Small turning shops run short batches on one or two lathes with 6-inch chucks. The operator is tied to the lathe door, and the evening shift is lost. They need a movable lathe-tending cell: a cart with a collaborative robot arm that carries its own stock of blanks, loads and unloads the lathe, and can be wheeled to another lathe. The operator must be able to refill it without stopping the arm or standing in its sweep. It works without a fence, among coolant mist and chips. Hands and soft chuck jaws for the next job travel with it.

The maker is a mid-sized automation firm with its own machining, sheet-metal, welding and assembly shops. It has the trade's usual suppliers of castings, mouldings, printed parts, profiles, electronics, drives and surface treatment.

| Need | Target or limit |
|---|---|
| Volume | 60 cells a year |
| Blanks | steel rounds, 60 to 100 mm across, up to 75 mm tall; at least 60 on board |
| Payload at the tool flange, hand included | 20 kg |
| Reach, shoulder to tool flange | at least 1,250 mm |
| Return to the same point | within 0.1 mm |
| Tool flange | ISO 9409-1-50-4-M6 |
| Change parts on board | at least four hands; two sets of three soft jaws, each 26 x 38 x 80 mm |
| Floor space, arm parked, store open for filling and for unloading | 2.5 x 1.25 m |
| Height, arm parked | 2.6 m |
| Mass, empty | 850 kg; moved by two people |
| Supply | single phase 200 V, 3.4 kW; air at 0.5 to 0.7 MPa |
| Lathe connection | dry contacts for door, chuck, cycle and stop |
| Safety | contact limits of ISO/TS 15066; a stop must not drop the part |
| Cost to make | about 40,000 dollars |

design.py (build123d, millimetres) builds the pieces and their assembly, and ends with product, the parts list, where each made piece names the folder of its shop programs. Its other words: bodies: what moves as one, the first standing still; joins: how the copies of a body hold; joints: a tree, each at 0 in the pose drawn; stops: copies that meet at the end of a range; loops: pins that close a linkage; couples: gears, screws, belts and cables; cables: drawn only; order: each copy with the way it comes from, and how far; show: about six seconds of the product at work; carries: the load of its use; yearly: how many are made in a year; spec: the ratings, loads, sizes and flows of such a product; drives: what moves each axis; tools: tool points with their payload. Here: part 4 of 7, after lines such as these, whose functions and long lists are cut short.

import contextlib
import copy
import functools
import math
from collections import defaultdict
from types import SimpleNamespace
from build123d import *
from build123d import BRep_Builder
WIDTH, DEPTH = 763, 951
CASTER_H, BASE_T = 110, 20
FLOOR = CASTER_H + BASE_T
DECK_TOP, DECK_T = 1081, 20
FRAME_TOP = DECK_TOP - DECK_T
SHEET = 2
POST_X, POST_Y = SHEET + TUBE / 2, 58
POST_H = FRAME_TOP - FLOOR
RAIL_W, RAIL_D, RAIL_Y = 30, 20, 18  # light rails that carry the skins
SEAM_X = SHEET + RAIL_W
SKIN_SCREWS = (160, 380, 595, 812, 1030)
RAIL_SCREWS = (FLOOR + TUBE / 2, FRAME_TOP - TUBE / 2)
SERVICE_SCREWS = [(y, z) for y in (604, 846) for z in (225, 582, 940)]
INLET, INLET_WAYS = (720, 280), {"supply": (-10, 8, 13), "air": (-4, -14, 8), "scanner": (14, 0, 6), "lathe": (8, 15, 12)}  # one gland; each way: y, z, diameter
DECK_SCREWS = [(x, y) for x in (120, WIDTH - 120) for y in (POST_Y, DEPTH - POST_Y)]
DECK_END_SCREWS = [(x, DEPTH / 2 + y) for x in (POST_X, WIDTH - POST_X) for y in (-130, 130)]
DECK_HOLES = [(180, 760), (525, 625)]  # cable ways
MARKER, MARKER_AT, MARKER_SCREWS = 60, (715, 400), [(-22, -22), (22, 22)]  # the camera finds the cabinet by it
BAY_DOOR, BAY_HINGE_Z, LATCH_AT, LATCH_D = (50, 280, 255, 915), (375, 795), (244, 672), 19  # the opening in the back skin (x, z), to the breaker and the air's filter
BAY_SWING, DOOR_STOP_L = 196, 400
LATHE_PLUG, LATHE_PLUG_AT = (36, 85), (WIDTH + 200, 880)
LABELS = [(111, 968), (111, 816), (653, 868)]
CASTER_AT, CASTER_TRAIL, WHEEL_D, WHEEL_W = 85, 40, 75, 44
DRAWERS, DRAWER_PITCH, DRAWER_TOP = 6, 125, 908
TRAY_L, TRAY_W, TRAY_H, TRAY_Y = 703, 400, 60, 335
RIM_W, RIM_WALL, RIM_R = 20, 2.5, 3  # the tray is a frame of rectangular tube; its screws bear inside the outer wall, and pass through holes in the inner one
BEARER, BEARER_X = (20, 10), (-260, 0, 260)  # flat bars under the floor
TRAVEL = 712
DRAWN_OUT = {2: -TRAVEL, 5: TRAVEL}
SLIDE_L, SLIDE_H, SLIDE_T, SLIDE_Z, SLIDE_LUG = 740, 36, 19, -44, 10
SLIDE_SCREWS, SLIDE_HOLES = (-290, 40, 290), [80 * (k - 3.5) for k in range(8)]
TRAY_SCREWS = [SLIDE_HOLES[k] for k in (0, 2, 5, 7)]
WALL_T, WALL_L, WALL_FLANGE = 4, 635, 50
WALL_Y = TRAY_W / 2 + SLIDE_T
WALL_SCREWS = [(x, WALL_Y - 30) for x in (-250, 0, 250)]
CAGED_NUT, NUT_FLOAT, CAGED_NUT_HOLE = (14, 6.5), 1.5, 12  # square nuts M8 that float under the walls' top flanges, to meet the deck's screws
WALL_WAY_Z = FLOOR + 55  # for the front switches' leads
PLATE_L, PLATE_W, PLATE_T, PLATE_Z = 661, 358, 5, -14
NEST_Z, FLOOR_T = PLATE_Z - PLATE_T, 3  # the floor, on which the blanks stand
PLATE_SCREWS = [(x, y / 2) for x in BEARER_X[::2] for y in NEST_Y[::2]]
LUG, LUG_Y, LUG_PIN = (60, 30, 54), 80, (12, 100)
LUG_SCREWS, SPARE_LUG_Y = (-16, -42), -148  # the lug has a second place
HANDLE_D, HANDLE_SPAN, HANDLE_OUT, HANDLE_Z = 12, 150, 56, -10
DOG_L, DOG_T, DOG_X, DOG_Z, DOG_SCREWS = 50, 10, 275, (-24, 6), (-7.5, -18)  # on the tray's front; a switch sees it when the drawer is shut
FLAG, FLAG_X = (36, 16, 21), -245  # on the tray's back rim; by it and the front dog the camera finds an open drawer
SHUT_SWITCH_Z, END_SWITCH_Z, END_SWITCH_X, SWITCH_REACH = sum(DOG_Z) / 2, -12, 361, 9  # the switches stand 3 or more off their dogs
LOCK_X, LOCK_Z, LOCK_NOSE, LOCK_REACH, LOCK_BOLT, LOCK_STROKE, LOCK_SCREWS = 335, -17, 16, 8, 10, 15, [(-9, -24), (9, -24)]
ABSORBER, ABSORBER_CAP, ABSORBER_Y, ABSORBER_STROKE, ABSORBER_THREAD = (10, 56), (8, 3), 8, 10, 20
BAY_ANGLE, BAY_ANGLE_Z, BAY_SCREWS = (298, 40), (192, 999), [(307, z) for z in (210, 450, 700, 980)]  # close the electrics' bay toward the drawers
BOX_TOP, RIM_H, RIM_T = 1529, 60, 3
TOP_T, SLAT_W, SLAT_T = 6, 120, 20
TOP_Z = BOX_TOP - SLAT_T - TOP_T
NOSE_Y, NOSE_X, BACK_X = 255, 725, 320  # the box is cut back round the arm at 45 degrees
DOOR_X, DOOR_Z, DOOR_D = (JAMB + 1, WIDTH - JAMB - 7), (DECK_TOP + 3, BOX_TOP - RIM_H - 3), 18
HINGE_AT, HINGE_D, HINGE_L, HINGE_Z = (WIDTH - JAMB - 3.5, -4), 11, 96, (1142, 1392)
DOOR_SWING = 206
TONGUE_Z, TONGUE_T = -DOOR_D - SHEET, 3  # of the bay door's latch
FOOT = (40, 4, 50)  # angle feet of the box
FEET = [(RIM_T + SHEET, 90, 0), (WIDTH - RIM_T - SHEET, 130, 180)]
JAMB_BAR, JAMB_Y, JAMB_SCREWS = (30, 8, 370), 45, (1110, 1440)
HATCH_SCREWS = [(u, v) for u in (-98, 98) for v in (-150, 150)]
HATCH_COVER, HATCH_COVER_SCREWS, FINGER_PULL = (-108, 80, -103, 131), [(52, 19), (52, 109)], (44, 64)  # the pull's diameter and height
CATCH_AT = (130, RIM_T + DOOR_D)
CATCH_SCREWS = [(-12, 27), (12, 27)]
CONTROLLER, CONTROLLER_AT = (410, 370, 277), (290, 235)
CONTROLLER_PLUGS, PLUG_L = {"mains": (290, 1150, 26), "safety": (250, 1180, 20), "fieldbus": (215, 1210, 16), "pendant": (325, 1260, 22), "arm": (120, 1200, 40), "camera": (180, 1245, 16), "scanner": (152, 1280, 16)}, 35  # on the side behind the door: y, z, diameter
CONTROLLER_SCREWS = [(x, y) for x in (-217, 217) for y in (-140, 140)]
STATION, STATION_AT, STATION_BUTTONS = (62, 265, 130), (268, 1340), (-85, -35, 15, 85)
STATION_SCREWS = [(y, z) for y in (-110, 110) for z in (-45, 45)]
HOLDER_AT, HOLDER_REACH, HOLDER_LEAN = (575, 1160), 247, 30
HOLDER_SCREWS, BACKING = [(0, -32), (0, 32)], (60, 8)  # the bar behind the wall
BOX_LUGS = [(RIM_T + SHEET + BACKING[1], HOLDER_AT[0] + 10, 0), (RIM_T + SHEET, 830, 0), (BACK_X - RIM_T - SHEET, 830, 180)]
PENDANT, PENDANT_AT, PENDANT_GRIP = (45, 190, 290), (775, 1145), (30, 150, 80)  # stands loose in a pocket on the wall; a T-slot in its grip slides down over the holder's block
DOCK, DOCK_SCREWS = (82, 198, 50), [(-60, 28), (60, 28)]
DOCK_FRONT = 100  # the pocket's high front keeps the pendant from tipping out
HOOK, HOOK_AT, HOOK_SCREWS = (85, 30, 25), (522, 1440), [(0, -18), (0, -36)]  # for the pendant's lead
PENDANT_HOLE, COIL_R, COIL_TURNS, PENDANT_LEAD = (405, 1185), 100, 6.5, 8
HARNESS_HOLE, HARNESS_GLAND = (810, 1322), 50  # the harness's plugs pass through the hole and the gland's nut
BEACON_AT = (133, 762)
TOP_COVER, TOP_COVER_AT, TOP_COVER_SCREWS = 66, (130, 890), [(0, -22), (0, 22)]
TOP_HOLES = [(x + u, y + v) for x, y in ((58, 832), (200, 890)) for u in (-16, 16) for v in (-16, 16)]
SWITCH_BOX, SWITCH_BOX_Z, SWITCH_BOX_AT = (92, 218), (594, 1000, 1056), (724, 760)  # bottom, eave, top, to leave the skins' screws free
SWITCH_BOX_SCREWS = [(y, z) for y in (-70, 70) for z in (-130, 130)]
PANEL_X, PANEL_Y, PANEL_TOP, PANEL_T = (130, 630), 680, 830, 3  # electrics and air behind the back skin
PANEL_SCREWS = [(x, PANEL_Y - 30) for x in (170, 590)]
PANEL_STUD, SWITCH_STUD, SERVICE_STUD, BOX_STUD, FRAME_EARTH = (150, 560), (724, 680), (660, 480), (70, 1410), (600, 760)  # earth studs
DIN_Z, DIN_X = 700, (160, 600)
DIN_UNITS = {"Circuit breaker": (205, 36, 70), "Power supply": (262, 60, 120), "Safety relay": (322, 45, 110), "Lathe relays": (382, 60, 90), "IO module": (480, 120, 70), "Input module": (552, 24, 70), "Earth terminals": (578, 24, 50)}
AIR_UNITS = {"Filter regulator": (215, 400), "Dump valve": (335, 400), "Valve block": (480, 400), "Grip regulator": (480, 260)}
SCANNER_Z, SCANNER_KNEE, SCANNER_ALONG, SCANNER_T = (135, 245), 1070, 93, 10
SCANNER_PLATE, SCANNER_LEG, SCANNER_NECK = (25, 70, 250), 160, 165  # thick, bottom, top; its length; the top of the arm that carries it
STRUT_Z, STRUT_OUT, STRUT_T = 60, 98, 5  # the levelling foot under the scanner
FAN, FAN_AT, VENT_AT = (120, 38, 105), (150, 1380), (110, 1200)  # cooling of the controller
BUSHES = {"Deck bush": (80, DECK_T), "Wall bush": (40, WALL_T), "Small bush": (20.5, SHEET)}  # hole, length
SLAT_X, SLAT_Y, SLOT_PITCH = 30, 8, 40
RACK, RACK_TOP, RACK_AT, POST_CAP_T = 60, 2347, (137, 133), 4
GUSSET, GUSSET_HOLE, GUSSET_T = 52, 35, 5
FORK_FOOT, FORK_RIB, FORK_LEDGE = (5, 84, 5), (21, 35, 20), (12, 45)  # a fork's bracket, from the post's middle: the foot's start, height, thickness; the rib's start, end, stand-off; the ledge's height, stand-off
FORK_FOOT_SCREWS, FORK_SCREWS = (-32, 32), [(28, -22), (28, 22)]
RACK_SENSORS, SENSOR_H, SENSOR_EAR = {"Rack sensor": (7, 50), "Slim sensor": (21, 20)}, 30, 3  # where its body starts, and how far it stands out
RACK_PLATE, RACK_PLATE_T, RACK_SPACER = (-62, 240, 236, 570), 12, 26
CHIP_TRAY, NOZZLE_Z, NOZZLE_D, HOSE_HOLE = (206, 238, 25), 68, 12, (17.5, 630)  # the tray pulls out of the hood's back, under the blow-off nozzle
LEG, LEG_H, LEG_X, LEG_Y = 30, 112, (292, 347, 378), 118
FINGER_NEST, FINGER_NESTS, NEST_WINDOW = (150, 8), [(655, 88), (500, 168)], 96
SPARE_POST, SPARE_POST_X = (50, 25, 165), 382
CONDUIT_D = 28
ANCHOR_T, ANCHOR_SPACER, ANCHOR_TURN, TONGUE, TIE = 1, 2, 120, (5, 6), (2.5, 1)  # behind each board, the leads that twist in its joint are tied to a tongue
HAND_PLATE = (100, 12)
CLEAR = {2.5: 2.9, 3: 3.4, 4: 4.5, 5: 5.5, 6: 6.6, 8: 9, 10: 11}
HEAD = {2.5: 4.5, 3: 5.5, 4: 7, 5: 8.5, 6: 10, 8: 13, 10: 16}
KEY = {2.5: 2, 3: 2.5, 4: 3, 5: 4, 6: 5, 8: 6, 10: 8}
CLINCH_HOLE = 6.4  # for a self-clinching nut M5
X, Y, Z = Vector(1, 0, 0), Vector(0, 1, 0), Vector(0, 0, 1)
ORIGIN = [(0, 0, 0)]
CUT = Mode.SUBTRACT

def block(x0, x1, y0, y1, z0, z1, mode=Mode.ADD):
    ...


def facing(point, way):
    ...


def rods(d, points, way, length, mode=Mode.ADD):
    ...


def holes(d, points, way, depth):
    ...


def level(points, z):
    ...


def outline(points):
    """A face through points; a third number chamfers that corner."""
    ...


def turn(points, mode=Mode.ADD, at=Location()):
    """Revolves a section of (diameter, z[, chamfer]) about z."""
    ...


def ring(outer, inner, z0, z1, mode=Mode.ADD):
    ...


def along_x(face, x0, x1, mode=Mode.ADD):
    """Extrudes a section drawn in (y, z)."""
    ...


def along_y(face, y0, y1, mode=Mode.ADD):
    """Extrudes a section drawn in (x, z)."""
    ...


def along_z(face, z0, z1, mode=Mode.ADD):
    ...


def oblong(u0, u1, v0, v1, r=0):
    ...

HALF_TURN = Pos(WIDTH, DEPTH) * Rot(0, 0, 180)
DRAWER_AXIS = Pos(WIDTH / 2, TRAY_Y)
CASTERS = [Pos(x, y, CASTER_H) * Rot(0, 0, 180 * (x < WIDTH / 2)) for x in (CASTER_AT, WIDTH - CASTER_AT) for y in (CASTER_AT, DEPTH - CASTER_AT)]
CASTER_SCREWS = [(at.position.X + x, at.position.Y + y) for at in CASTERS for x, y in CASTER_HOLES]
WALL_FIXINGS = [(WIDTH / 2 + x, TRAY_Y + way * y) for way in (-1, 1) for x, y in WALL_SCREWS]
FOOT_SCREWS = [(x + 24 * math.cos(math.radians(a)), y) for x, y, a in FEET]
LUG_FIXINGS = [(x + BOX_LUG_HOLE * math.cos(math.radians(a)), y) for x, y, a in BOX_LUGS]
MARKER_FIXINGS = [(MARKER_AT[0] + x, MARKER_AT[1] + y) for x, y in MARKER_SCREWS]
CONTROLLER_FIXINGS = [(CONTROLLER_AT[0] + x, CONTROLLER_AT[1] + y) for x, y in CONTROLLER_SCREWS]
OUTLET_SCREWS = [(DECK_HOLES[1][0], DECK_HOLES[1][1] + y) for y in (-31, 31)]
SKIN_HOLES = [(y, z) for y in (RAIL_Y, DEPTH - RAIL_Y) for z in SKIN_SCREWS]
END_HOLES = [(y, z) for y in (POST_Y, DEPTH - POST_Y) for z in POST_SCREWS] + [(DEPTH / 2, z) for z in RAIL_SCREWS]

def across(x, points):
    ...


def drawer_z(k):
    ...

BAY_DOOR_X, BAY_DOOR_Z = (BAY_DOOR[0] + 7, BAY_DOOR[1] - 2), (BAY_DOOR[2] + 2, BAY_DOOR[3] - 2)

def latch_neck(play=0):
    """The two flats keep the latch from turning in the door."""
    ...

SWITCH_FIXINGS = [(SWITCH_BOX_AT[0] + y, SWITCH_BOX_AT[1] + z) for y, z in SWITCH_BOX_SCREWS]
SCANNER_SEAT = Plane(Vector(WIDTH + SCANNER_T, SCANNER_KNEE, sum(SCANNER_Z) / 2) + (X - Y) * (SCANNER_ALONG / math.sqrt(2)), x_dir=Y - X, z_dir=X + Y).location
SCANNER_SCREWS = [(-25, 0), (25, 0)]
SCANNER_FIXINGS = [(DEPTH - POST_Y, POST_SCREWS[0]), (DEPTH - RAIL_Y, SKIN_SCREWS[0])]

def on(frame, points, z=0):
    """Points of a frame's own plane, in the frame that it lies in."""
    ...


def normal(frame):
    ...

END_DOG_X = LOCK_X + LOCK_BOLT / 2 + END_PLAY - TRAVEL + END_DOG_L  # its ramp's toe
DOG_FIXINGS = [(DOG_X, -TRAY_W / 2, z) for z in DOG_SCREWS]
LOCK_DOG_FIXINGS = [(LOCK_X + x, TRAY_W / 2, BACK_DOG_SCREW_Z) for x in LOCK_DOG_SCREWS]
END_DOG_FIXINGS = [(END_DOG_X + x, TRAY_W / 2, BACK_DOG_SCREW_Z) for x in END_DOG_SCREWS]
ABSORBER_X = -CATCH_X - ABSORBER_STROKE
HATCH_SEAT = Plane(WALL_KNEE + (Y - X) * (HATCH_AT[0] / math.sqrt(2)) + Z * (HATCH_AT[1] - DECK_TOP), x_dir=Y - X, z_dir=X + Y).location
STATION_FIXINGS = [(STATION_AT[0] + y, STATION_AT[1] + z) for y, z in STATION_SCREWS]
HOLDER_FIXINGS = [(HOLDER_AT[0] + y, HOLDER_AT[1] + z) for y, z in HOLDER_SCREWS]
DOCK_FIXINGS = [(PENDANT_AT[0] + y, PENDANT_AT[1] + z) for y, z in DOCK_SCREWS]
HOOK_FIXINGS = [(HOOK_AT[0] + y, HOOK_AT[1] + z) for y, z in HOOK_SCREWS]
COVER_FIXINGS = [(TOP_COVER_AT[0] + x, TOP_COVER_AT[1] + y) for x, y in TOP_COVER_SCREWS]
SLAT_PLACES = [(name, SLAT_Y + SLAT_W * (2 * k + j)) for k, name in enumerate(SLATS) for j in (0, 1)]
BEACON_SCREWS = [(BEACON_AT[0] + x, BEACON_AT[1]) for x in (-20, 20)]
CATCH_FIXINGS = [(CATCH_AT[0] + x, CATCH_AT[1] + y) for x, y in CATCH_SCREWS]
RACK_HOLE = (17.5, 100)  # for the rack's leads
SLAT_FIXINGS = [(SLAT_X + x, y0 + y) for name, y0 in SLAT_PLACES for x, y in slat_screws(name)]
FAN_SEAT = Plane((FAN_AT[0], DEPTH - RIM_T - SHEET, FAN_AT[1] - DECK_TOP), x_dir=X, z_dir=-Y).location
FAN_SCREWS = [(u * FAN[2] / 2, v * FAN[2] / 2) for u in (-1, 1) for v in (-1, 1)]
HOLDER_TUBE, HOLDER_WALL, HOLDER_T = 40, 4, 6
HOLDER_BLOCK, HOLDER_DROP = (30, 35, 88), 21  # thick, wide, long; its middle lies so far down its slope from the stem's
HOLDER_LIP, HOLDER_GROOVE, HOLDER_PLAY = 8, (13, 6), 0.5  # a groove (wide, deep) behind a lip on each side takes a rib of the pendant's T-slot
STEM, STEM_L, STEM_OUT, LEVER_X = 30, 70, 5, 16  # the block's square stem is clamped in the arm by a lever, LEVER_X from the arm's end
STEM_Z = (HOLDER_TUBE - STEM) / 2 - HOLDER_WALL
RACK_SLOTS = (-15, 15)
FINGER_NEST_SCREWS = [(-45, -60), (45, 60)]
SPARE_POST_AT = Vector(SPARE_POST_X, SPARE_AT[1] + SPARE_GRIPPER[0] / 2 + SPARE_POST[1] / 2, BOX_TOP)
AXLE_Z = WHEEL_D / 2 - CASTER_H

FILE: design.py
def make_door_catch():
    """Its sprung plunger is drawn as one with the case"""
    with BuildPart() as part:
        block(-20, 20, 5, 18, -75, 0)
        block(-15, 15, SHEET - DOOR_D, 5, -75, -50)
        block(-20, 20, 18, 35, -4, 0)
        holes(CLEAR[4], level(CATCH_SCREWS, 0), -Z, 4)
    return part.part


def make_controller():
    l, w, h = CONTROLLER
    with BuildPart() as part:
        along_z(oblong(-l / 2, l / 2, -w / 2, w / 2, 4), 0, h)
        block(-l / 2 - 22, l / 2 + 22, -160, 160, 0, 3)
        holes(CLEAR[8], level(CONTROLLER_SCREWS, 0), Z, 3)
        for z in range(60, 230, 24):
            block(-170, -20, -w / 2, 3 - w / 2, z, z + 10, CUT)
        rods(50, [(120, -w / 2, 190)], -Y, 16)
        for y, z, d in CONTROLLER_PLUGS.values():
            rods(d, [(l / 2, y - CONTROLLER_AT[1], z - DECK_TOP)], X, PLUG_L)
    return part.part


def wall_unit(size, screws, radius):
    """A housing that stands out along -x from a wall, with tapped holes in its back."""
    with BuildPart() as part:
        along_x(oblong(-size[1] / 2, size[1] / 2, -size[2] / 2, size[2] / 2, radius), -size[0], 0)
        holes(5, across(0, screws), -X, 10)
    return part.part


def make_button_station():
    with BuildPart() as part:
        add(wall_unit(STATION, STATION_SCREWS, 5))
        rods(28, [(-STATION[0], y, 0) for y in STATION_BUTTONS[:3]], -X, 10)
        holes(22, [(-STATION[0], STATION_BUTTONS[3], 0)], X, 14)
    return part.part


def make_stop_button():
    with BuildPart() as part:
        turn([(0, -12), (22, -12), (22, 0), (28, 0), (28, 16), (40, 16), (40, 30, 4), (0, 30)])
    return part.part


def make_switch_box():
    (deep, wide), (bottom, eave, top) = SWITCH_BOX, (z - SWITCH_BOX_AT[1] for z in SWITCH_BOX_Z)
    with BuildPart() as part:
        along_y(outline([(0, bottom), (0, top), (top - eave - deep, top), (-deep, eave), (-deep, bottom)]), -wide / 2, wide / 2)
        holes(90, [(-deep, 0, 160)], X, 22)
        block(-deep, 22 - deep, -8, 8, 132, 188)
        holes(5, across(0, SWITCH_BOX_SCREWS), -X, 10)
    return part.part


def make_pendant():
    """Stands on z = 0; its screen looks along -x. The T-slot in its grip is open below, and flared there."""
    (t, w, h), (deep, long, high) = PENDANT, PENDANT_GRIP
    floor, mouth, end, half = deep - 20, (h - high) / 2, (h + high) / 2 - 10, HOLDER_BLOCK[1] / 2 + HOLDER_PLAY
    rib, neck, flare = floor + HOLDER_LIP + HOLDER_PLAY, half - HOLDER_GROOVE[1], 3
    with BuildPart() as part:
        along_x(oblong(-w / 2, w / 2, 0, h, 22), -t, 0)
        along_x(oblong(-long / 2, long / 2, (h - high) / 2, (h + high) / 2, 12), 0, deep)
        along_y(outline([(floor, mouth), (rib + flare, mouth), (rib, mouth + 2 * flare), (rib, end), (floor, end)]), -half, half, CUT)
        along_x(outline([(way * y, z) for way in (1, -1) for y, z in [(neck, end), (neck, mouth + 2 * flare), (neck + flare, mouth)][::way]]), floor, deep, CUT)
        block(-t, 3 - t, -72, 72, 30, 250, CUT)
        rods(26, [(-t, 0, 270)], -X, 14)
    return part.part


def make_latch_body():
    """z = 0 is the door's face."""
    with BuildPart() as part:
        turn([(0, 0), (28, 0), (28, 4, 1.5), (0, 4)])
        along_z(latch_neck(), -DOOR_D, 0)
        holes(12.1, [(0, 0, 4)], -Z, DOOR_D + 4)
    return part.part


def make_latch_knob():
    with BuildPart() as part:
        turn([(0, TONGUE_Z), (15, TONGUE_Z), (15, -DOOR_D - 0.05), (12, -DOOR_D - 0.05), (12, 4.05), (20, 4.05), (20, 8), (0, 8)])
        along_z(oblong(-4, 4, -18, 18, 2), 8, 20)
        block(-4, 4, -4, 4, TONGUE_Z - TONGUE_T + 0.2, TONGUE_Z)
        holes(5, [(0, 0, TONGUE_Z - TONGUE_T)], Z, 11)
    return part.part


def make_latch_tongue():
    with BuildPart() as part:
        along_z(oblong(-10, 36, -9, 9, 6), TONGUE_Z - TONGUE_T, TONGUE_Z)
        block(-4.05, 4.05, -4.05, 4.05, TONGUE_Z - TONGUE_T, TONGUE_Z, CUT)
    return part.part


def make_lathe_plug():
    d, length = LATHE_PLUG
    with BuildPart() as part:
        turn([(0, 0), (20, 0), (20, 18), (d - 6, 26), (d - 6, length - 25), (d, length - 25), (d, length, 1), (d - 6, length), (d - 6, length - 12), (0, length - 12)])
    return part.part


def make_post_cap():
    with BuildPart() as part:
        along_z(oblong(-RACK / 2, RACK / 2, -RACK / 2, RACK / 2, 1.5), -POST_CAP_T, 0)
        turn([(30, -POST_CAP_T - 8), (34.08, -POST_CAP_T - 8, 0.6), (34.08, -POST_CAP_T), (30, -POST_CAP_T)])
    return part.part


def make_beacon():
    with BuildPart() as part:
        turn([(0, 0), (60, 0), (60, 45), (56, 45), (56, 92, 5), (0, 92)])
        holes(5, [(-20, 0, 0), (20, 0, 0)], Z, 10)
    return part.part


def make_safety_scanner():
    with BuildPart() as part:
        block(-45, 45, -15, 40, 0, 95)
        rods(16, [(-45, 12, 30)], -X, 20)
        holes(5, level(SCANNER_SCREWS, 0), Z, 13)
    return part.part


def make_scanner_hood():
    """Over its display and its memory plug."""
    with BuildPart() as part:
        along_x(outline([(40, 12), (60, 12, 4), (54, 58, 4), (40, 58)]), -45, -12)
    return part.part


def make_scanner_window():
    with BuildPart() as part:
        turn([(0, 0), (66, 0), (66, 18), (84, 47), (84, 57, 3), (0, 57)])
    return part.part


def make_din_rail():
    with BuildPart() as part:
        half = [(0, 13.5), (6.5, 13.5), (6.5, 17.5), (7.5, 17.5), (7.5, 12.5), (1, 12.5)]  # EN 60715, 35 x 7.5
        along_x(outline(half + [(y, -z) for y, z in half[::-1]]), *DIN_X)
        holes(CLEAR[5], [(x, 0, 0) for x in (DIN_X[0] + 15, DIN_X[1] - 15)], Y, 1)
    return part.part


def make_din_unit(name):
    _, w, deep = DIN_UNITS[name]
    with BuildPart() as part:
        block(-w / 2, w / 2, 4, deep - 18, -50, 50)
        block(-w / 2, w / 2, deep - 18, deep, -24, 24)
        block(-w, w, 6.5, 7.5, -17.5, 17.5, CUT)
        block(-w, w, 4, 6.5, -14.5, 14.5, CUT)
    return part.part


def make_filter_regulator():
    with BuildPart() as part:
        block(-45, 45, 0, 60, -22, 22)
        rods(40, [(0, 32, 22)], Z, 55)
        rods(46, [(0, 32, -22)], -Z, 95)
        rods(40, [(0, 60, 0)], Y, 20)
        holes(5, [(x, 0, 0) for x in (-20, 20)], Y, 10)
    return part.part


def make_dump_valve():
    with BuildPart() as part:
        block(-35, 35, 0, 56, -25, 25)
        for x in (-18, 18):
            block(x - 15, x + 15, 8, 48, 25, 75)
        rods(24, [(0, 28, -25)], -Z, 50)  # silencer
        holes(5, [(x, 0, 0) for x in (-20, 20)], Y, 10)
    return part.part


def make_valve_block():
    with BuildPart() as part:
        block(-55, 55, 0, 28, -35, 35)
        for x in (-36, -12, 12, 36):
            block(x - 9, x + 9, 28, 56, -50, 50)
        holes(5, [(x, 0, 0) for x in (-20, 20)], Y, 10)
    return part.part


def make_grip_regulator():
    """Its ports are in the upper half, its electronics in the lower."""
    with BuildPart() as part:
        block(-28, 28, 0, 50, -15, 35)
        block(-25, 25, 2, 48, -65, -15)
        holes(5, [(x, 0, 0) for x in (-20, 20)], Y, 10)
    return part.part


def make_gland(d, ways):
    with BuildPart() as part:
        turn([(0, -12), (d, -12), (d, 0), (d + 9, 0), (d + 9, 7), (d + 4, 7), (d + 4, 24, 4), (0, 24)])
        for x, y, bore in ways:
            holes(bore, [(x, y, 24)], -Z, 36)
    return part.part


def make_nut(d, across_flats, height):
    with BuildPart() as part:
        with BuildSketch():
            RegularPolygon(across_flats / 2, 6, major_radius=False)
            Circle(d / 2, mode=CUT)
        extrude(amount=height)
    return part.part


def make_nut_cage():
    (side, high), t = CAGED_NUT, 1
    half = side / 2 + NUT_FLOAT
    with BuildPart() as part:
        block(-half - t, half + t, -half - t, half + t, 0, high + 0.5 + t)
        block(-half - 6, half + 6, -5, 5, 0, t)
        block(-half, half, -half, half, 0, high + 0.5, CUT)
        holes(CAGED_NUT_HOLE, ORIGIN, Z, high + 2)
    return part.part


def make_caged_nut():
    side, high = CAGED_NUT
    with BuildPart() as part:
        block(-side / 2, side / 2, -side / 2, side / 2, 0, high)
        holes(8, ORIGIN, Z, high)
    return part.part


def make_anchor_spacer():
    with BuildPart() as part:
        ring(5, 2.7, 0, ANCHOR_SPACER)
    return part.part


def make_bush(name):
    d, length = BUSHES[name]
    with BuildPart() as part:
        turn([(d - 4, -length), (d + 0.6, -length, 0.5), (d + 0.6, 0), (d + 6, 0), (d + 6, 2), (d - 4, 2, 1)])
    return part.part


def make_fan():
    side, deep, _ = FAN
    with BuildPart() as part:
        along_z(oblong(-side / 2, side / 2, -side / 2, side / 2, 6), 0, deep)
        ring(side - 4, 50, 0, deep - 3, CUT)
        for angle in range(0, 360, 90):
            along_z(Rot(0, 0, angle) * outline([(25, 3), (56, 3), (41, 41), (3, 56), (3, 25)]), deep - 3, deep, CUT)
        holes(CLEAR[4], level(FAN_SCREWS, 0), Z, deep)
    return part.part


def make_levelling_foot():
    with BuildPart() as part:
        turn([(0, 0), (80, 0), (80, 8), (30, 22), (12, 22), (12, 90, 1), (0, 90)])
    return part.part


OUTLET_Z = 34


def make_conduit_elbow():
    with BuildPart() as part:
        along_z(oblong(-24, 24, -39, 39, 8), 0, 4)
        block(-21, 21, -21, 21, 4, OUTLET_Z + 21)
        rods(40, [(21, 0, OUTLET_Z)], X, 30)
        holes(30, [(0, 0, 0)], Z, OUTLET_Z + 17)
        holes(CONDUIT_D + 1, [(0, 0, OUTLET_Z)], X, 51)
        holes(CLEAR[5], [(0, -31, 0), (0, 31, 0)], Z, 4)
    return part.part


def make_gusset():
    with BuildPart() as part:
        along_y(outline([(0, 0), (GUSSET, 0), (GUSSET, GUSSET_T), (GUSSET_T, GUSSET), (0, GUSSET)]), -14, 14)
        block(GUSSET_T, GUSSET, -11, 11, GUSSET_T, GUSSET, CUT)
        holes(CLEAR[6], [(GUSSET_HOLE, 0, 0)], Z, GUSSET_T)
        holes(CLEAR[6], [(0, 0, GUSSET_HOLE)], X, GUSSET_T)
    return part.part


def make_slot_nut():
    with BuildPart() as part:
        half = [(7.7, -2.2), (7.7, -4.6), (4.6, -7.8)]
        along_x(outline(half + [(-y, z) for y, z in half[::-1]]), -10, 10)
        holes(6, [(0, 0, 0)], -Z, 9)
    return part.part


def make_rack_sensor(name):
    """It lies on a fork's root, under the fork's two screws, and looks along the slot."""
    (x0, out), (x1, x2, _), ears = RACK_SENSORS[name], FORK_RIB, FORK_SCREWS[1][1] + 6
    with BuildPart() as part:
        block(x1, x2, -ears, ears, 0, SENSOR_EAR)
        along_z(outline([(x0, -SENSOR_H / 2, 3), (x2, -SENSOR_H / 2, 3), (x2, SENSOR_H / 2, 3), (x0, SENSOR_H / 2, 3)]), 0, out)
        block(x2 - 1, x2, -8, 8, out - 14, out - 4, CUT)
        holes(CLEAR[5], level(FORK_SCREWS, 0), Z, SENSOR_EAR)
    return part.part


def make_rack_spacer():
    with BuildPart() as part:
        ring(20, CLEAR[6], 0, RACK_SPACER)
    return part.part

def make_clinch_nut():
    with BuildPart() as part:
        turn([(5, -0.9), (CLINCH_HOLE, -0.9), (CLINCH_HOLE, 0), (8.7, 0), (8.7, 2), (5, 2)])
    return part.part


def make_earth_stud():
    with BuildPart() as part:
        turn([(0, 0), (6, 0), (6, 16, 0.6), (0, 16)])
    return part.part


def make_earth_lock_washer(outer=11, bore=6.4, t=0.7):
    with BuildPart() as part:
        ring(outer, bore, 0, t)
    return part.part


def make_arm_earth_lug():
    with BuildPart() as part:
        rods(6, [(0, 0, 0)], Z, 0.8)
        block(0, 5, -1.5, 1.5, 0, 0.8)
        block(4, 9, -1.5, 1.5, 0, 3)
        holes(3.2, [(0, 0, 0)], Z, 0.8)
    return part.part


def make_earth_lug():
    with BuildPart() as part:
        rods(12, [(0, 0, 0)], Z, 1)
        block(0, 12, -3, 3, 0, 1)
        block(10, 22, -3, 3, 0, 6)
        holes(6.4, [(0, 0, 0)], Z, 1)
    return part.part


def make_grommet():
    with BuildPart() as part:
        turn([(17, -TOP_T - 3), (20, -TOP_T - 3), (21.7, -TOP_T), (20.5, -TOP_T), (20.5, 0), (24, 0), (24, 1.5), (17, 1.5, 0.8)])
    return part.part


def make_flange_pin():
    """Relieved toward the pilot, so that it only clocks the hand."""
    t = HAND_PLATE[1]
    with BuildPart() as part:
        turn([(0, 0), (8, 0), (8, 2), (6.02, 2), (6.02, t), (5.99, t), (5.99, t + 6, 0.6), (0, t + 6)])
        for way in (1, -1):
            block(way * 2, way * 4, -4, 4, t, t + 6, CUT)
    return part.part


def make_dowel_pin(d, length):
    with BuildPart() as part:
        turn([(0, 0), (d, 0, 0.6), (d, length, 0.6), (0, length)])
    return part.part


def make_diamond_pin(d, length, over=0.02):
    """Its lower half is pressed in, or, under size, bonded with retaining compound. The upper is relieved along x, toward the pilot or the other pin, so that it only clocks the piece that slips over it."""
    with BuildPart() as part:
        turn([(0, 0), (d + over, 0, 0.4), (d + over, length / 2), (d - 0.03, length / 2), (d - 0.03, length, 0.6), (0, length)])
        for way in (1, -1):
            along_z(outline([(way * 0.4 * d, 0), (way * d / 8, d / 2), (way * d, d / 2), (way * d, -d / 2), (way * d / 8, -d / 2)]), length / 2, length, CUT)
    return part.part


def screw(head, d, length, top, key):
    with BuildPart() as part:
        turn([(0, -length), (d, -length), *head, (0, top)])
        with BuildSketch(Plane.XY.offset(top)):
            RegularPolygon(key / 2, 6, major_radius=False)
        extrude(amount=-0.5 * d if top >= d else -0.4 * d, mode=CUT)
    return part.part


def make_cap_screw(d, length):
    return screw([(d, 0), (HEAD[d], 0), (HEAD[d], d)], d, length, d, KEY[d])


def make_button_screw(d, length):
    across, high, key = {5: (9.5, 2.75, 3), 6: (10.5, 3.3, 4)}[d]
    return screw([(d, 0), (across, 0), (across, 0.3 * high), (0.55 * across, high)], d, length, high, key)


def make_sunk_screw(d, length):
    return screw([(d, -0.62 * d), (2.24 * d, 0)], d, length, 0, {5: 3, 6: 4, 8: 5}[d])


# ================================================================ where each copy goes, and in which order
PLACES, BODIES, JOINS, JOINTS, ORDER, STANDARD = defaultdict(list), defaultdict(list, frame=[]), [], [], [], {}
BENCH = [ORDER]  # the list of steps being written: the product's own, or a group's


def put(name, places, body="frame"):
    """Places copies of a piece on a body, and gives their names."""
    names = []
    for at in places if isinstance(places, list) else [places]:
        PLACES[name].append(at)
        names.append(f"{name}-{len(PLACES[name])}")
    BODIES[body] += names
    return names


def step(names, way=None, travel=0, **more):
    BENCH[-1].append({"put": names, **({"from": list(way), "travel": travel} if way else {}), **more})
    return names


def fit(name, places, way=None, travel=0, body="frame"):
    return step(put(name, places, body), way, travel)


@contextlib.contextmanager
def aside(name):
    BENCH.append([])
    yield
    ORDER.append({"group": name, "steps": BENCH.pop()})


def join(kind, first, others):
    JOINS.extend([first, other, kind] for other in others)


def screws(kind, d, length, points, way, body="frame", clear=2, then=()):
    """Screws whose heads bear at points and look along way; they start clear of their holes, or come by further moves."""
    name = f"{kind} screw M{d:g}x{length}, thread lock"
    STANDARD[name] = {"bought": {"Cap": "ISO4762", "Button": "ISO7380", "Sunk": "ISO10642"}[kind] + f" M{d:g}x{length}"}
    names = put(name, [facing(p, way) for p in points], body)
    return step(names, path=[list(move) for move in (way * (length + clear), *then)]) if then else step(names, way, length + clear)


def clinch(sheet, points, way, body="frame"):
    """Presses nuts into a sheet from the side that way points to."""
    join("press", sheet, fit("Clinch nut", [facing(p, way) for p in points], way, 5, body))


def gland(name, point, way=X):
    fit(name, Plane(point, x_dir=Y, z_dir=way).location, way, 14)
    fit(name + " nut", facing(Vector(point) - way * SHEET, -way), -way, 12)


def earth_stud(sheet, point, way, t, toward):
    """A stud pressed in at point, on the sheet's far face; gives the end of its lug, which points toward the lead."""
    at = Plane(point, x_dir=toward, z_dir=way).location
    join("press", sheet, fit("Earth stud", at, -way, 18))
    end = earth_lug(at * Pos(0, 0, t))
    fit("Earth nut", at * Pos(0, 0, t + 1.7), way, 16)
    return end


def earth_lug(at):
    """The washer's teeth bite through to the metal, which is masked here."""
    for name, z in (("Earth lock washer", 0), ("Earth lug", 0.7)):
        fit(name, at * Pos(0, 0, z), normal(at), 16)
    return (at * Pos(22, 0, 3.7)).position


def bush(sheet, name, points, way):
    join("press", sheet, fit(name, [facing(p, way) for p in points], way, BUSHES[name][1] + 3))


def within(frame, points):
    return [(frame * Pos(*p)).position for p in points]


def hinge(name, on_body, moves, frame, **more):
    JOINTS.append({"name": name, "type": "hinge", "on": on_body, "moves": moves, "at": list(frame.position), "axis": list(normal(frame)), **more})


def slide(name, on_body, moves, at, way, travel, **more):
    JOINTS.append({"name": name, "type": "slide", "on": on_body, "moves": moves, "at": list(at), "axis": list(way), "range": travel, **more})


STOPS, COUPLES, DRIVES, LOOPS = [], [], [], []

# ---------------------------------------------------------------- the welded frame (MIG fillets) on its casters
base = fit("Base plate", Pos(0, 0, CASTER_H))[0]
corners = [turned * Pos(0, y, FLOOR) for turned in (Pos(), HALF_TURN) for y in (0, DEPTH - 2 * POST_Y)]
posts = fit("Frame post", [at * Pos(POST_X, POST_Y) for at in corners], Z, 20)
join("weld", base, posts)
for k, turned in enumerate((Pos(), HALF_TURN)):
    for name, z in zip(("Sill rail", "Cross rail"), RAIL_SCREWS):
        join("weld", fit(name, turned * Pos(POST_X, DEPTH / 2, z), X * (2 * k - 1), 70)[0], posts[2 * k:2 * k + 2])
    join("weld", fit("Long rail", turned * Pos(WIDTH / 2, POST_Y, RAIL_SCREWS[1]), Z, 70)[0], [posts[2 * k], posts[3 - 2 * k]])
    for j, y in enumerate((RAIL_Y, DEPTH - RAIL_Y)):
        join("weld", fit("Skin rail", turned * Pos(SHEET + RAIL_W / 2, y, FLOOR), X * (2 * k - 1), 40)[0], [posts[2 * k + j]])
for k, at in enumerate(CASTERS, 1):
    axle = at * Pos(CASTER_TRAIL, 0, AXLE_Z) * Rot(90, 0, 0)
    caster = step(put("Caster plate", at) + put("Caster fork", at, f"fork {k}") + put("Caster wheel", axle, f"wheel {k}"), -Z, 20)
    hinge(f"swivel {k}", "frame", f"fork {k}", at * Pos(0, 0, -16), holds_by=caster[:2])
    hinge(f"wheel {k}", f"fork {k}", f"wheel {k}", axle, holds_by=caster[1:])
screws("Cap", 8, 20, level(CASTER_SCREWS, CASTER_H - 6), -Z)

# ---------------------------------------------------------------- slide walls, drawers from the bottom up, electrics
SIDES = [(Rot(0, 0, 0), -Y), (Rot(0, 0, 180), Y)]
for k, (side, way) in enumerate(SIDES, 1):
    at = DRAWER_AXIS * side
    with aside(f"slide wall {k}"):
        wall = fit("Slide wall", at * Pos(0, 0, FLOOR))[0]
        for x, y in WALL_SCREWS:
            under = at * Pos(x, -y, FRAME_TOP - WALL_T) * Rot(180, 0, 0)
            join("weld", wall, step(put("Nut cage", under) + put("Caged nut", under), -Z, 10)[:1])
        bush(wall, "Wall bush", within(at, [(0, -WALL_Y - WALL_T, WALL_WAY_Z)]), way)
    step([f"@slide wall {k}"], Z, POST_H + 10)
screws("Cap", 8, 20, level(WALL_FIXINGS, FLOOR + WALL_T), Z, clear=80)
TRAYS = {}
for k in reversed(range(DRAWERS)):
    out, drawer, middle = DRAWN_OUT.get(k, 0), f"drawer {k + 1}", [f"{side} runner {k + 1}" for side in ("front", "back")]
    shut = DRAWER_AXIS * Pos(0, 0, drawer_z(k))
    at = TRAYS[k] = Pos(out, 0) * shut
    rails = []
    for (side, way), runner in zip(SIDES, middle):
        rail = side * Pos(0, -WALL_Y, SLIDE_Z)
        rails.append(step(put("Slide outer", shut * rail) + put("Slide middle", Pos(out / 2, 0) * shut * rail, runner) + put("Slide inner", at * rail, drawer), -way, 30))
        screws("Button", 5, 10, within(shut * rail, [(x, -WALL_T, 0) for x in SLIDE_SCREWS]), way)
    with aside(drawer):
        front = fit("Tray front rail", at * Pos(0, -TRAY_W / 2), body=drawer)[0]
        crossing = list(fit("Tray bearer", [at * Pos(x, 0, NEST_Z - FLOOR_T) for x in BEARER_X], Y, 10, drawer))
        for name, way in (("Tray handle rail", -1), ("Tray lug rail", 1)):
            crossing += fit(name, at * Rot(0, 0, 90 * way) * Pos(0, -TRAY_L / 2), X * way, RIM_W + 5, drawer)
        for rail in (front, *fit("Tray back rail", at * Rot(0, 0, 180) * Pos(0, -TRAY_W / 2), Y, RIM_W + 5, drawer)):
            join("weld", rail, crossing)
        fit("Drawer handle", at * Pos(-TRAY_L / 2, 0, HANDLE_Z), -X, 10, drawer)
        screws("Cap", 6, 12, within(at, [(RIM_WALL - TRAY_L / 2, y, HANDLE_Z) for y in (-HANDLE_SPAN / 2, HANDLE_SPAN / 2)]), X, drawer, RIM_W)
        lug_at = at * Pos(TRAY_L / 2, LUG_Y, -TRAY_H / 2)
        lug = fit("Drawer lug", lug_at, X, 10, drawer)
        screws("Cap", 6, 12, within(at, [(TRAY_L / 2 - RIM_WALL, LUG_Y, z) for z in LUG_SCREWS]), -X, drawer, RIM_W)
        join("press", lug[0], fit("Lug pin", lug_at * facing((LUG[0] - 16, -LUG[1] / 2, 0), Y), Y, LUG[1] + 2, drawer))
        fit("Switch dog", at * Pos(DOG_X, -TRAY_W / 2), -Y, 10, drawer)
        screws("Cap", 5, 10, within(at * Pos(0, 5 - DOG_T), DOG_FIXINGS), -Y, drawer, 7)
        dog = at * Pos(LOCK_X, TRAY_W / 2, LOCK_Z)
        fit("Lock dog", dog, Y, 10, drawer)
        fit("Shock absorber", dog * facing((ABSORBER_X - ABSORBER_CAP[1], ABSORBER_Y, 0), X), -X, 75, drawer)
        fit("End dog", at * Pos(END_DOG_X, TRAY_W / 2), Y, 10, drawer)
        screws("Cap", 5, 12, within(at * Pos(0, -RIM_WALL), LOCK_DOG_FIXINGS + END_DOG_FIXINGS), -Y, drawer, RIM_W)
        flag = at * Pos(FLAG_X, (TRAY_W - RIM_W) / 2)
        fit("Drawer flag", flag, Z, 10, drawer)
        screws("Button", 5, 25, on(flag, ORIGIN, FLAG[2]), Z, drawer)
    step(["@" + drawer], -X if out < 0 else X, 800)
    for side, way in SIDES:
        screws("Cap", 5, 8, within(at * side, [(x, RIM_WALL - TRAY_W / 2, SLIDE_Z) for x in TRAY_SCREWS]), -way, drawer, 60)
    fit("Tray floor", at, Z, 25, drawer)
    fit("Offset part plate" if out < 0 else "Part plate", at, Z, 25, drawer)
    screws("Button", 5, 16, on(at, PLATE_SCREWS, PLATE_Z), Z, drawer)
    # The slides' detents centre a shut drawer; out to the operator, it stays by their friction on the levelled floor.
    freed = {f"lock {k + 1}": LOCK_STROKE}
    ends = [-TRAVEL / 2 - out / 2, TRAVEL / 2 - out / 2]
    slide(middle[0], "frame", middle[0], (shut * Pos(0, -WALL_Y + 7, SLIDE_Z)).position, X, ends, holds_by=rails[0][:2], after=freed)
    slide(drawer, middle[0], drawer, (at * Pos(0, -WALL_Y + 13, SLIDE_Z)).position, X, ends, holds_by=rails[0][1:], after=freed)
    slide(middle[1], "frame", middle[1], (shut * Pos(0, WALL_Y - 7, SLIDE_Z)).position, X, ends, holds_by=rails[1][:2], **({"after": freed | {drawer: -out}} if out else {}))
    STOPS += [{"joint": joint, "at": end, "between": pair} for joint, pair in ((middle[0], rails[0][:2]), (drawer, rails[0][1:]), (middle[1], rails[1][:2])) for end in ends]
SHUT_SWITCHES = [DRAWER_AXIS * facing((DOG_X, -WALL_Y - WALL_T, drawer_z(k) + SHUT_SWITCH_Z), -Y) for k in range(DRAWERS)]
fit("Proximity switch", SHUT_SWITCHES, -Y, 14)
BAY_WALL = DRAWER_AXIS * Pos(0, WALL_Y + WALL_T)
END_SWITCHES = [BAY_WALL * facing((END_SWITCH_X, WALL_T, drawer_z(k) + END_SWITCH_Z), Y) for k in range(DRAWERS)]
# Six full drawers out to one side would tip the cell: the controller frees one to each end at most, and counts a drawer as locked when its switch and its bolt's contact both say so.
# The back switch sees the lock dog pass, and then the end dog: only the second, at the end of the arm's pull, counts as fully out.
# The coil drops as soon as a drawer has left, and is held on only while the arm pushes one home; without power all that are shut stay locked
LOCKS = [BAY_WALL * Plane((LOCK_X, WALL_T, drawer_z(k) + LOCK_Z), x_dir=-X, z_dir=Y).location for k in range(DRAWERS)]
with aside("locks"):
    fit("Lock angle", BAY_WALL)
    fit("Proximity switch", END_SWITCHES, Y, 14)
    for k, at in enumerate(LOCKS):
        bolt = f"lock {k + 1}"
        lock = step(put("Drawer lock", at) + put("Lock bolt", at, bolt), Y, 30)
        screws("Cap", 4, 8, on(at, LOCK_SCREWS, 4), Y)
        slide(bolt, "frame", bolt, at.position, Y, [0, LOCK_STROKE])
        STOPS += [{"joint": bolt, "at": end, "between": lock} for end in (0, LOCK_STROKE)]
        DRIVES.append({"joint": bolt, "by": lock, "rated": 10, "peak": 15, "speed": 150})
step(["@locks"], path=[[0, 45, 0], [150, 0, 0]])
fit("Bay angle", BAY_WALL, -X, 90)
for way, t in ((-1, SHEET), (1, WALL_T)):
    screws("Button", 5, 8, within(BAY_WALL, [(way * x, t, z) for x, z in BAY_SCREWS]), Y)

panel_face = PANEL_Y + PANEL_T
with aside("panel"):
    PANEL_LUG = earth_stud(fit("Panel plate", Pos(0, 0, FLOOR))[0], (PANEL_STUD[0], PANEL_Y, PANEL_STUD[1]), Y, PANEL_T, -X)
    clinch("Panel plate-1", [(x, PANEL_Y, DIN_Z) for x in (DIN_X[0] + 15, DIN_X[1] - 15)], -Y)
    rail = fit("DIN rail", Pos(0, panel_face, DIN_Z), Y, 10)[0]
    screws("Button", 5, 8, [(x, panel_face + 1, DIN_Z) for x in (DIN_X[0] + 15, DIN_X[1] - 15)], Y)
    for name, (x, _, _) in DIN_UNITS.items():
        join("clamp", rail, fit(name, Pos(x, panel_face, DIN_Z), X, DIN_X[1] - x + 70))
    for name, (x, z) in AIR_UNITS.items():
        fit(name, Pos(x, panel_face, z), Y, 10)
        screws("Button", 5, 10, [(x + u, PANEL_Y, z) for u in (-20, 20)], -Y)
step(["@panel"], Y, 350)
screws("Cap", 8, 20, level(PANEL_SCREWS, FLOOR + PANEL_T), Z)
FRAME_LUG = earth_lug(Pos(*FRAME_EARTH, FLOOR) * Rot(0, 0, 180))
screws("Cap", 6, 12, level([FRAME_EARTH], FLOOR + 1.7), Z)
fit("Deck", Pos(0, 0, DECK_TOP), Z, 20)
bush("Deck-1", "Deck bush", level(DECK_HOLES[:1], DECK_TOP), Z)
screws("Sunk", 8, 35, level(DECK_SCREWS + DECK_END_SCREWS + WALL_FIXINGS, DECK_TOP), Z)
fit("Marker plate", Pos(*MARKER_AT, DECK_TOP), Z, 10)
screws("Button", 5, 10, level(MARKER_FIXINGS, DECK_TOP + SHEET), Z)
fit("Controller", Pos(*CONTROLLER_AT, DECK_TOP), Z, 20)
screws("Cap", 8, 20, level(CONTROLLER_FIXINGS, DECK_TOP + 3), Z)
fit("Conduit elbow", Pos(*DECK_HOLES[1], DECK_TOP) * Rot(0, 0, 180), Z, 10)
screws("Cap", 5, 16, level(OUTLET_SCREWS, DECK_TOP + 4), Z)

# ---------------------------------------------------------------- upper box (TIG stitch welds)
UP = Pos(0, 0, DECK_TOP)
with aside("door"):
    door = fit("Door", Pos(sum(DOOR_X) / 2, RIM_T, sum(DOOR_Z) / 2) * Rot(-90, 0, 0), body="door")[0]
    join("weld", door, fit("Hinge eye leaf", [Pos(*HINGE_AT, z) for z in HINGE_Z], X, 15, "door"))
with aside("upper box"):
    left = fit("Left wall", UP)[0]
    right = fit("Right wall", UP, X, 20)[0]
    clinch(right, on(UP * HATCH_SEAT, HATCH_SCREWS, -SHEET), -normal(HATCH_SEAT))
    join("weld", left, [right])
    backing = fit("Holder backing", UP * Pos(RIM_T + SHEET, HOLDER_AT[0]), X, 10)[0]
    join("weld", left, [backing])
    for name, places, walls in (("Box foot", FEET, (left, right)), ("Box lug", BOX_LUGS, (backing, left, right))):
        for (x, y, a), wall in zip(places, walls):
            join("weld", wall, fit(name, UP * Pos(x, y) * Rot(0, 0, a), -Z, 50))
    join("weld", right, fit("Hinge pin leaf", [Pos(*HINGE_AT, z) for z in HINGE_Z], -Y, 30))
    top = fit("Top plate", Pos(0, 0, TOP_Z), Z, 20)[0]
    join("weld", top, [left, right, backing])
    join("weld", top, fit("Front rim", Pos(0, 0, BOX_TOP), Z, 70) + fit("Back rim", Pos(0, 0, BOX_TOP), Z, 70))
    catch = fit("Door catch", Pos(*CATCH_AT, TOP_Z), Y, 20)[0]
    join("snap", top, fit("Grommet", [Pos(*p, TOP_Z + TOP_T) for p in (RACK_HOLE, HOSE_HOLE)], Z, 12))
    screws("Cap", 4, 8, level(CATCH_FIXINGS, TOP_Z - 4), -Z)
    for name, y in SLAT_PLACES:
        fit(name, Pos(SLAT_X, y, BOX_TOP - SLAT_T), Z, 30)
    screws("Cap", 6, 20, level(SLAT_FIXINGS, TOP_Z), -Z)
    fit("Beacon", Pos(*BEACON_AT, TOP_Z + TOP_T), Z, 30)
    screws("Cap", 5, 12, level(BEACON_SCREWS, TOP_Z), -Z)
    bush(top, "Small bush", level([BEACON_AT], TOP_Z), -Z)
    fit("Top cover", Pos(*TOP_COVER_AT, TOP_Z + TOP_T), Z, 30)
    screws("Button", 5, 8, level(COVER_FIXINGS, TOP_Z + TOP_T + SHEET) + level(TOP_HOLES, TOP_Z + TOP_T), Z)  # eight of them close spare holes
    fit("Jamb bar", Pos(WIDTH - RIM_T - SHEET, JAMB_Y, sum(JAMB_SCREWS) / 2), -X, 10)
    screws("Button", 5, 10, [(WIDTH - RIM_T, JAMB_Y, z) for z in JAMB_SCREWS], X)
    bush(left, "Small bush", across(RIM_T + SHEET, [STATION_AT]), X)
    gland("Pendant gland", (RIM_T, *PENDANT_HOLE), -X)
    BOX_LUG = earth_stud(left, (RIM_T, *BOX_STUD), X, SHEET, Y)
    fit("Fan", UP * FAN_SEAT, -Y, 10)
    screws("Cap", 4, 50, on(UP * FAN_SEAT, FAN_SCREWS, -SHEET), Y)
    fit("Fan nut", [facing(p, -Y) for p in on(UP * FAN_SEAT, FAN_SCREWS, FAN[1])], -Y, 12)
    fit("Button station", Pos(RIM_T, *STATION_AT), -X, 10)
    fit("Stop button", facing((RIM_T - STATION[0], STATION_AT[0] + STATION_BUTTONS[3], STATION_AT[1]), -X), -X, 15)
    for name, at, fixings in (("Pendant dock", Pos(RIM_T - DOCK[0] / 2, *PENDANT_AT), DOCK_FIXINGS), ("Cable hook", Pos(RIM_T, *HOOK_AT), HOOK_FIXINGS)):
        with aside(name):
            clinch(fit(name, at)[0], across(RIM_T - SHEET, fixings), -X)
        step(["@" + name], -X, 10)
    holder = Pos(RIM_T - HOLDER_T, *HOLDER_AT)
    with aside("holder"):
        plate = fit("Holder plate", Pos(RIM_T, *HOLDER_AT))
        arm = fit("Holder arm", holder, -X, 10)[0]
        join("weld", arm, plate)
    step(["@holder"], -X, 10)
    screws("Button", 5, 8, across(RIM_T + SHEET, STATION_FIXINGS + DOCK_FIXINGS + HOOK_FIXINGS), X, then=[X * 110, -Z * 400])
    screws("Button", 6, 16, across(RIM_T + SHEET + BACKING[1], HOLDER_FIXINGS), X, then=[X * 110, -Z * 150])
    gland("Harness gland", (BACK_X - RIM_T, *HARNESS_HOLE))
step(["@upper box"], Z, CONTROLLER[2] + 20)
for x, y in FOOT_SCREWS:
    screws("Cap", 8, 20, [(x, y, DECK_TOP + FOOT[1])], Z, clear=CONTROLLER[2] + 10, then=[X * (200 - x), Y * (-y - 30)])
screws("Cap", 8, 30, level(LUG_FIXINGS, FRAME_TOP), -Z, clear=60, then=[Y * 400])
PENDANT_PLACE = Pos(RIM_T - PENDANT_GRIP[0] - SHEET - 1, PENDANT_AT[0], PENDANT_AT[1] + SHEET)
join("rests", step(put("Pendant", PENDANT_PLACE), path=[[0, 0, DOCK_FRONT + 2], [-100, 0, 0]])[0], ["Pendant dock-1"])
step(["@door"], path=[[0, 0, 25], [0, -40, 0]], turn={"at": [*HINGE_AT, HINGE_Z[0]], "axis": [0, 0, 1], "angle": 90})
with aside("hatch"):
    clinch(fit("Hatch", UP * HATCH_SEAT)[0], on(UP * HATCH_SEAT, HATCH_COVER_SCREWS), -normal(HATCH_SEAT))
    fit("Hatch cover", UP * HATCH_SEAT * Pos(0, 0, SHEET), normal(HATCH_SEAT), 10)
    screws("Button", 5, 8, on(UP * HATCH_SEAT, HATCH_COVER_SCREWS, 2 * SHEET), normal(HATCH_SEAT))
step(["@hatch"], normal(HATCH_SEAT), 10)
screws("Button", 5, 8, on(UP * HATCH_SEAT, HATCH_SCREWS, SHEET), normal(HATCH_SEAT))
hinge("door", "frame", "door", Pos(*HINGE_AT, sum(HINGE_Z) / 2), range=[0, DOOR_SWING], holds_by=[catch, door], lifts_off=True)
STOPS += [{"joint": "door", "at": 0, "between": [door, catch]}, {"joint": "door", "at": DOOR_SWING, "between": [door, right]}]

# ---------------------------------------------------------------- skins
BAY_HINGES = [Pos(BAY_DOOR[0] + 3.5, DEPTH + 7, z) * Rot(0, 0, 180) for z in BAY_HINGE_Z]
LATCH = Plane((LATCH_AT[0], DEPTH, LATCH_AT[1]), x_dir=X, z_dir=Y).location
with aside("bay door"):
    bay_door = fit("Bay door", Pos(sum(BAY_DOOR_X) / 2, DEPTH, sum(BAY_DOOR_Z) / 2) * Rot(90, 0, 0), body="bay door")[0]
    join("weld", bay_door, fit("Hinge eye leaf", BAY_HINGES, -X, 15, "bay door"))
for name, turned, y, way in (("Side skin", Pos(), RAIL_Y, -Y), ("Back skin", HALF_TURN, DEPTH - RAIL_Y, Y)):
    with aside(name):
        skin = fit(name, turned * Pos(WIDTH / 2, 0))[0]
        if name == "Back skin":
            join("weld", skin, fit("Hinge pin leaf", BAY_HINGES, Y, 30) + fit("Door stop", Pos(BAY_DOOR[1], DEPTH, LATCH_AT[1] - 60), -Y, 20))
            step(["@bay door"], path=[[0, 0, 25], [0, 40, 0]], turn={"at": list(BAY_HINGES[0].position), "axis": [0, 0, 1], "angle": 120})
            latch = step(put("Latch body", LATCH, "bay door") + put("Latch knob", LATCH, "latch"), Y, 30)
            fit("Latch nut", LATCH * facing((0, 0, -SHEET), -Z), -Y, 25, "bay door")
            tongue = fit("Latch tongue", LATCH, -Y, 10, "latch")[0]
            screws("Button", 5, 8, on(LATCH, [(0, 0)], TONGUE_Z - TONGUE_T), -Y, "latch")
        for x, inward in ((SEAM_X + SHEET, X), (WIDTH - SEAM_X - SHEET, -X)):
            clinch(skin, [(x, y, z) for z in SKIN_SCREWS], inward)
    step(["@" + name], way, 40)
join("glue", "Side skin-1", fit("Label plate", [Pos(x, 0, z) for x, z in LABELS], -Y, 5))
for name, x, way in (("Operator end", 0, -X), ("Robot end", WIDTH, X)):
    with aside(name):
        clinch(fit(name, Pos(x, 0))[0], across(x - way.X * SHEET, SERVICE_SCREWS), -way)
    step(["@" + name], way, TRAVEL + 80)
screws("Button", 5, 40, across(0, SKIN_HOLES), -X)
screws("Button", 5, 10, across(0, END_HOLES), -X)
screws("Button", 5, 40, across(WIDTH, [p for p in SKIN_HOLES if p not in SCANNER_FIXINGS]), X)
screws("Button", 5, 10, across(WIDTH, [p for p in END_HOLES if p not in SCANNER_FIXINGS]), X)

with aside("switch panel"):
    SWITCH_LUG = earth_stud(fit("Switch panel", Pos(-SHEET, 0))[0], (-SHEET, *SWITCH_STUD), X, SHEET, -Z)
    fit("Switch box", Pos(-SHEET, *SWITCH_BOX_AT), -X, 10)
    screws("Button", 5, 10, across(0, SWITCH_FIXINGS), X)
step(["@switch panel"], -X, 20)
screws("Button", 5, 8, across(-SHEET, SERVICE_SCREWS), -X)
with aside("service panel"):
    SERVICE_LUG = earth_stud(fit("Service panel", Pos(WIDTH, 0))[0], (WIDTH + SHEET, *SERVICE_STUD), -X, SHEET, Z)
    gland("Inlet gland", (WIDTH + SHEET, *INLET))
step(["@service panel"], X, 20)
screws("Button", 5, 8, across(WIDTH + SHEET, SERVICE_SCREWS), X)
stem_end = holder * Pos(-HOLDER_REACH - STEM_OUT, 0, STEM_Z)
with aside("holder head"):
    join("weld", fit("Holder stem", stem_end)[0], fit("Holder block", stem_end * Rot(0, HOLDER_LEAN, 0) * Pos(0, 0, -HOLDER_DROP), -X, 10))
step(["@holder head"], -X, STEM_L + 15)
fit("Clamp lever", holder * Plane((LEVER_X - HOLDER_REACH, 0, STEM_Z - STEM / 2), x_dir=-X, z_dir=-Z).location, -Z, 20)
SCANNER = SCANNER_SEAT * Pos(0, 0, SCANNER_PLATE[0])
with aside("scanner"):
    join("weld", fit("Scanner plate", SCANNER_SEAT)[0], fit("Scanner strut", SCANNER_SEAT, -normal(SCANNER_SEAT), STRUT_OUT + 25) + fit("Scanner bracket", Pos(), -X, 10))
    x, y, _ = on(SCANNER_SEAT, [(0, 0)], STRUT_OUT)[0]
    fit("Foot nut", facing((x, y, STRUT_Z), -Z), -Z, 10)
    fit("Levelling foot", Pos(x, y), -Z, 50)
    fit("Foot nut", Pos(x, y, STRUT_Z + STRUT_T), Z, 30)
    step(put("Safety scanner", SCANNER) + put("Scanner hood", SCANNER) + put("Scanner window", SCANNER * facing((0, -15, 50), -Y)), normal(SCANNER), 10)
    screws("Button", 5, 35, on(SCANNER_SEAT, SCANNER_SCREWS), -normal(SCANNER))
step(["@scanner"], X, 20)
screws("Cap", 5, 20, across(WIDTH + SCANNER_T, SCANNER_FIXINGS[:1]), X)
screws("Cap", 5, 50, across(WIDTH + SCANNER_T, SCANNER_FIXINGS[1:]), X)
hinge("bay door", "frame", "bay door", Pos(0, 0, (BAY_HINGE_Z[1] - BAY_HINGE_Z[0]) / 2) * BAY_HINGES[0], range=[0, BAY_SWING], holds_by=[tongue, "Door stop-1"], after={"latch": 90}, lifts_off=True)
hinge("latch", "bay door", "latch", LATCH * Pos(0, 0, -8), holds_by=latch)
STOPS += [{"joint": "bay door", "at": 0, "between": [bay_door, "Door stop-1"]}, {"joint": "bay door", "at": BAY_SWING, "between": [bay_door, "Operator end-1"]}]
fit("Lathe plug", facing((*LATHE_PLUG_AT, LATHE_PLUG[0] / 2), Y), Z, 40)

# ---------------------------------------------------------------- table and rack
RACK_FRONT, RACK_SIDE = RACK_AT[1] - RACK / 2, RACK_AT[0] + RACK / 2
POST_GUSSETS = [Pos(RACK_AT[0] + x, RACK_FRONT, BOX_TOP) * Rot(0, 0, -90) for x in RACK_SLOTS] + [Pos(RACK_SIDE, RACK_AT[1] + RACK_SLOTS[1], BOX_TOP)]
LEG_GUSSETS = [Pos(x, LEG_Y - LEG / 2, BOX_TOP) * Rot(0, 0, -90) for x in LEG_X]
SPARE_GUSSET = Pos(SPARE_POST_AT + Y * SPARE_POST[1] / 2) * Rot(0, 0, 90)
TABLE_GUSSETS = [*POST_GUSSETS, *LEG_GUSSETS, SPARE_GUSSET]
GUSSET_FEET = [tuple(on(at, [(GUSSET_HOLE, 0)])[0])[:2] for at in TABLE_GUSSETS]
FINGER_FIXINGS = [(x + u, y + v) for x, y in FINGER_NESTS for u, v in FINGER_NEST_SCREWS]
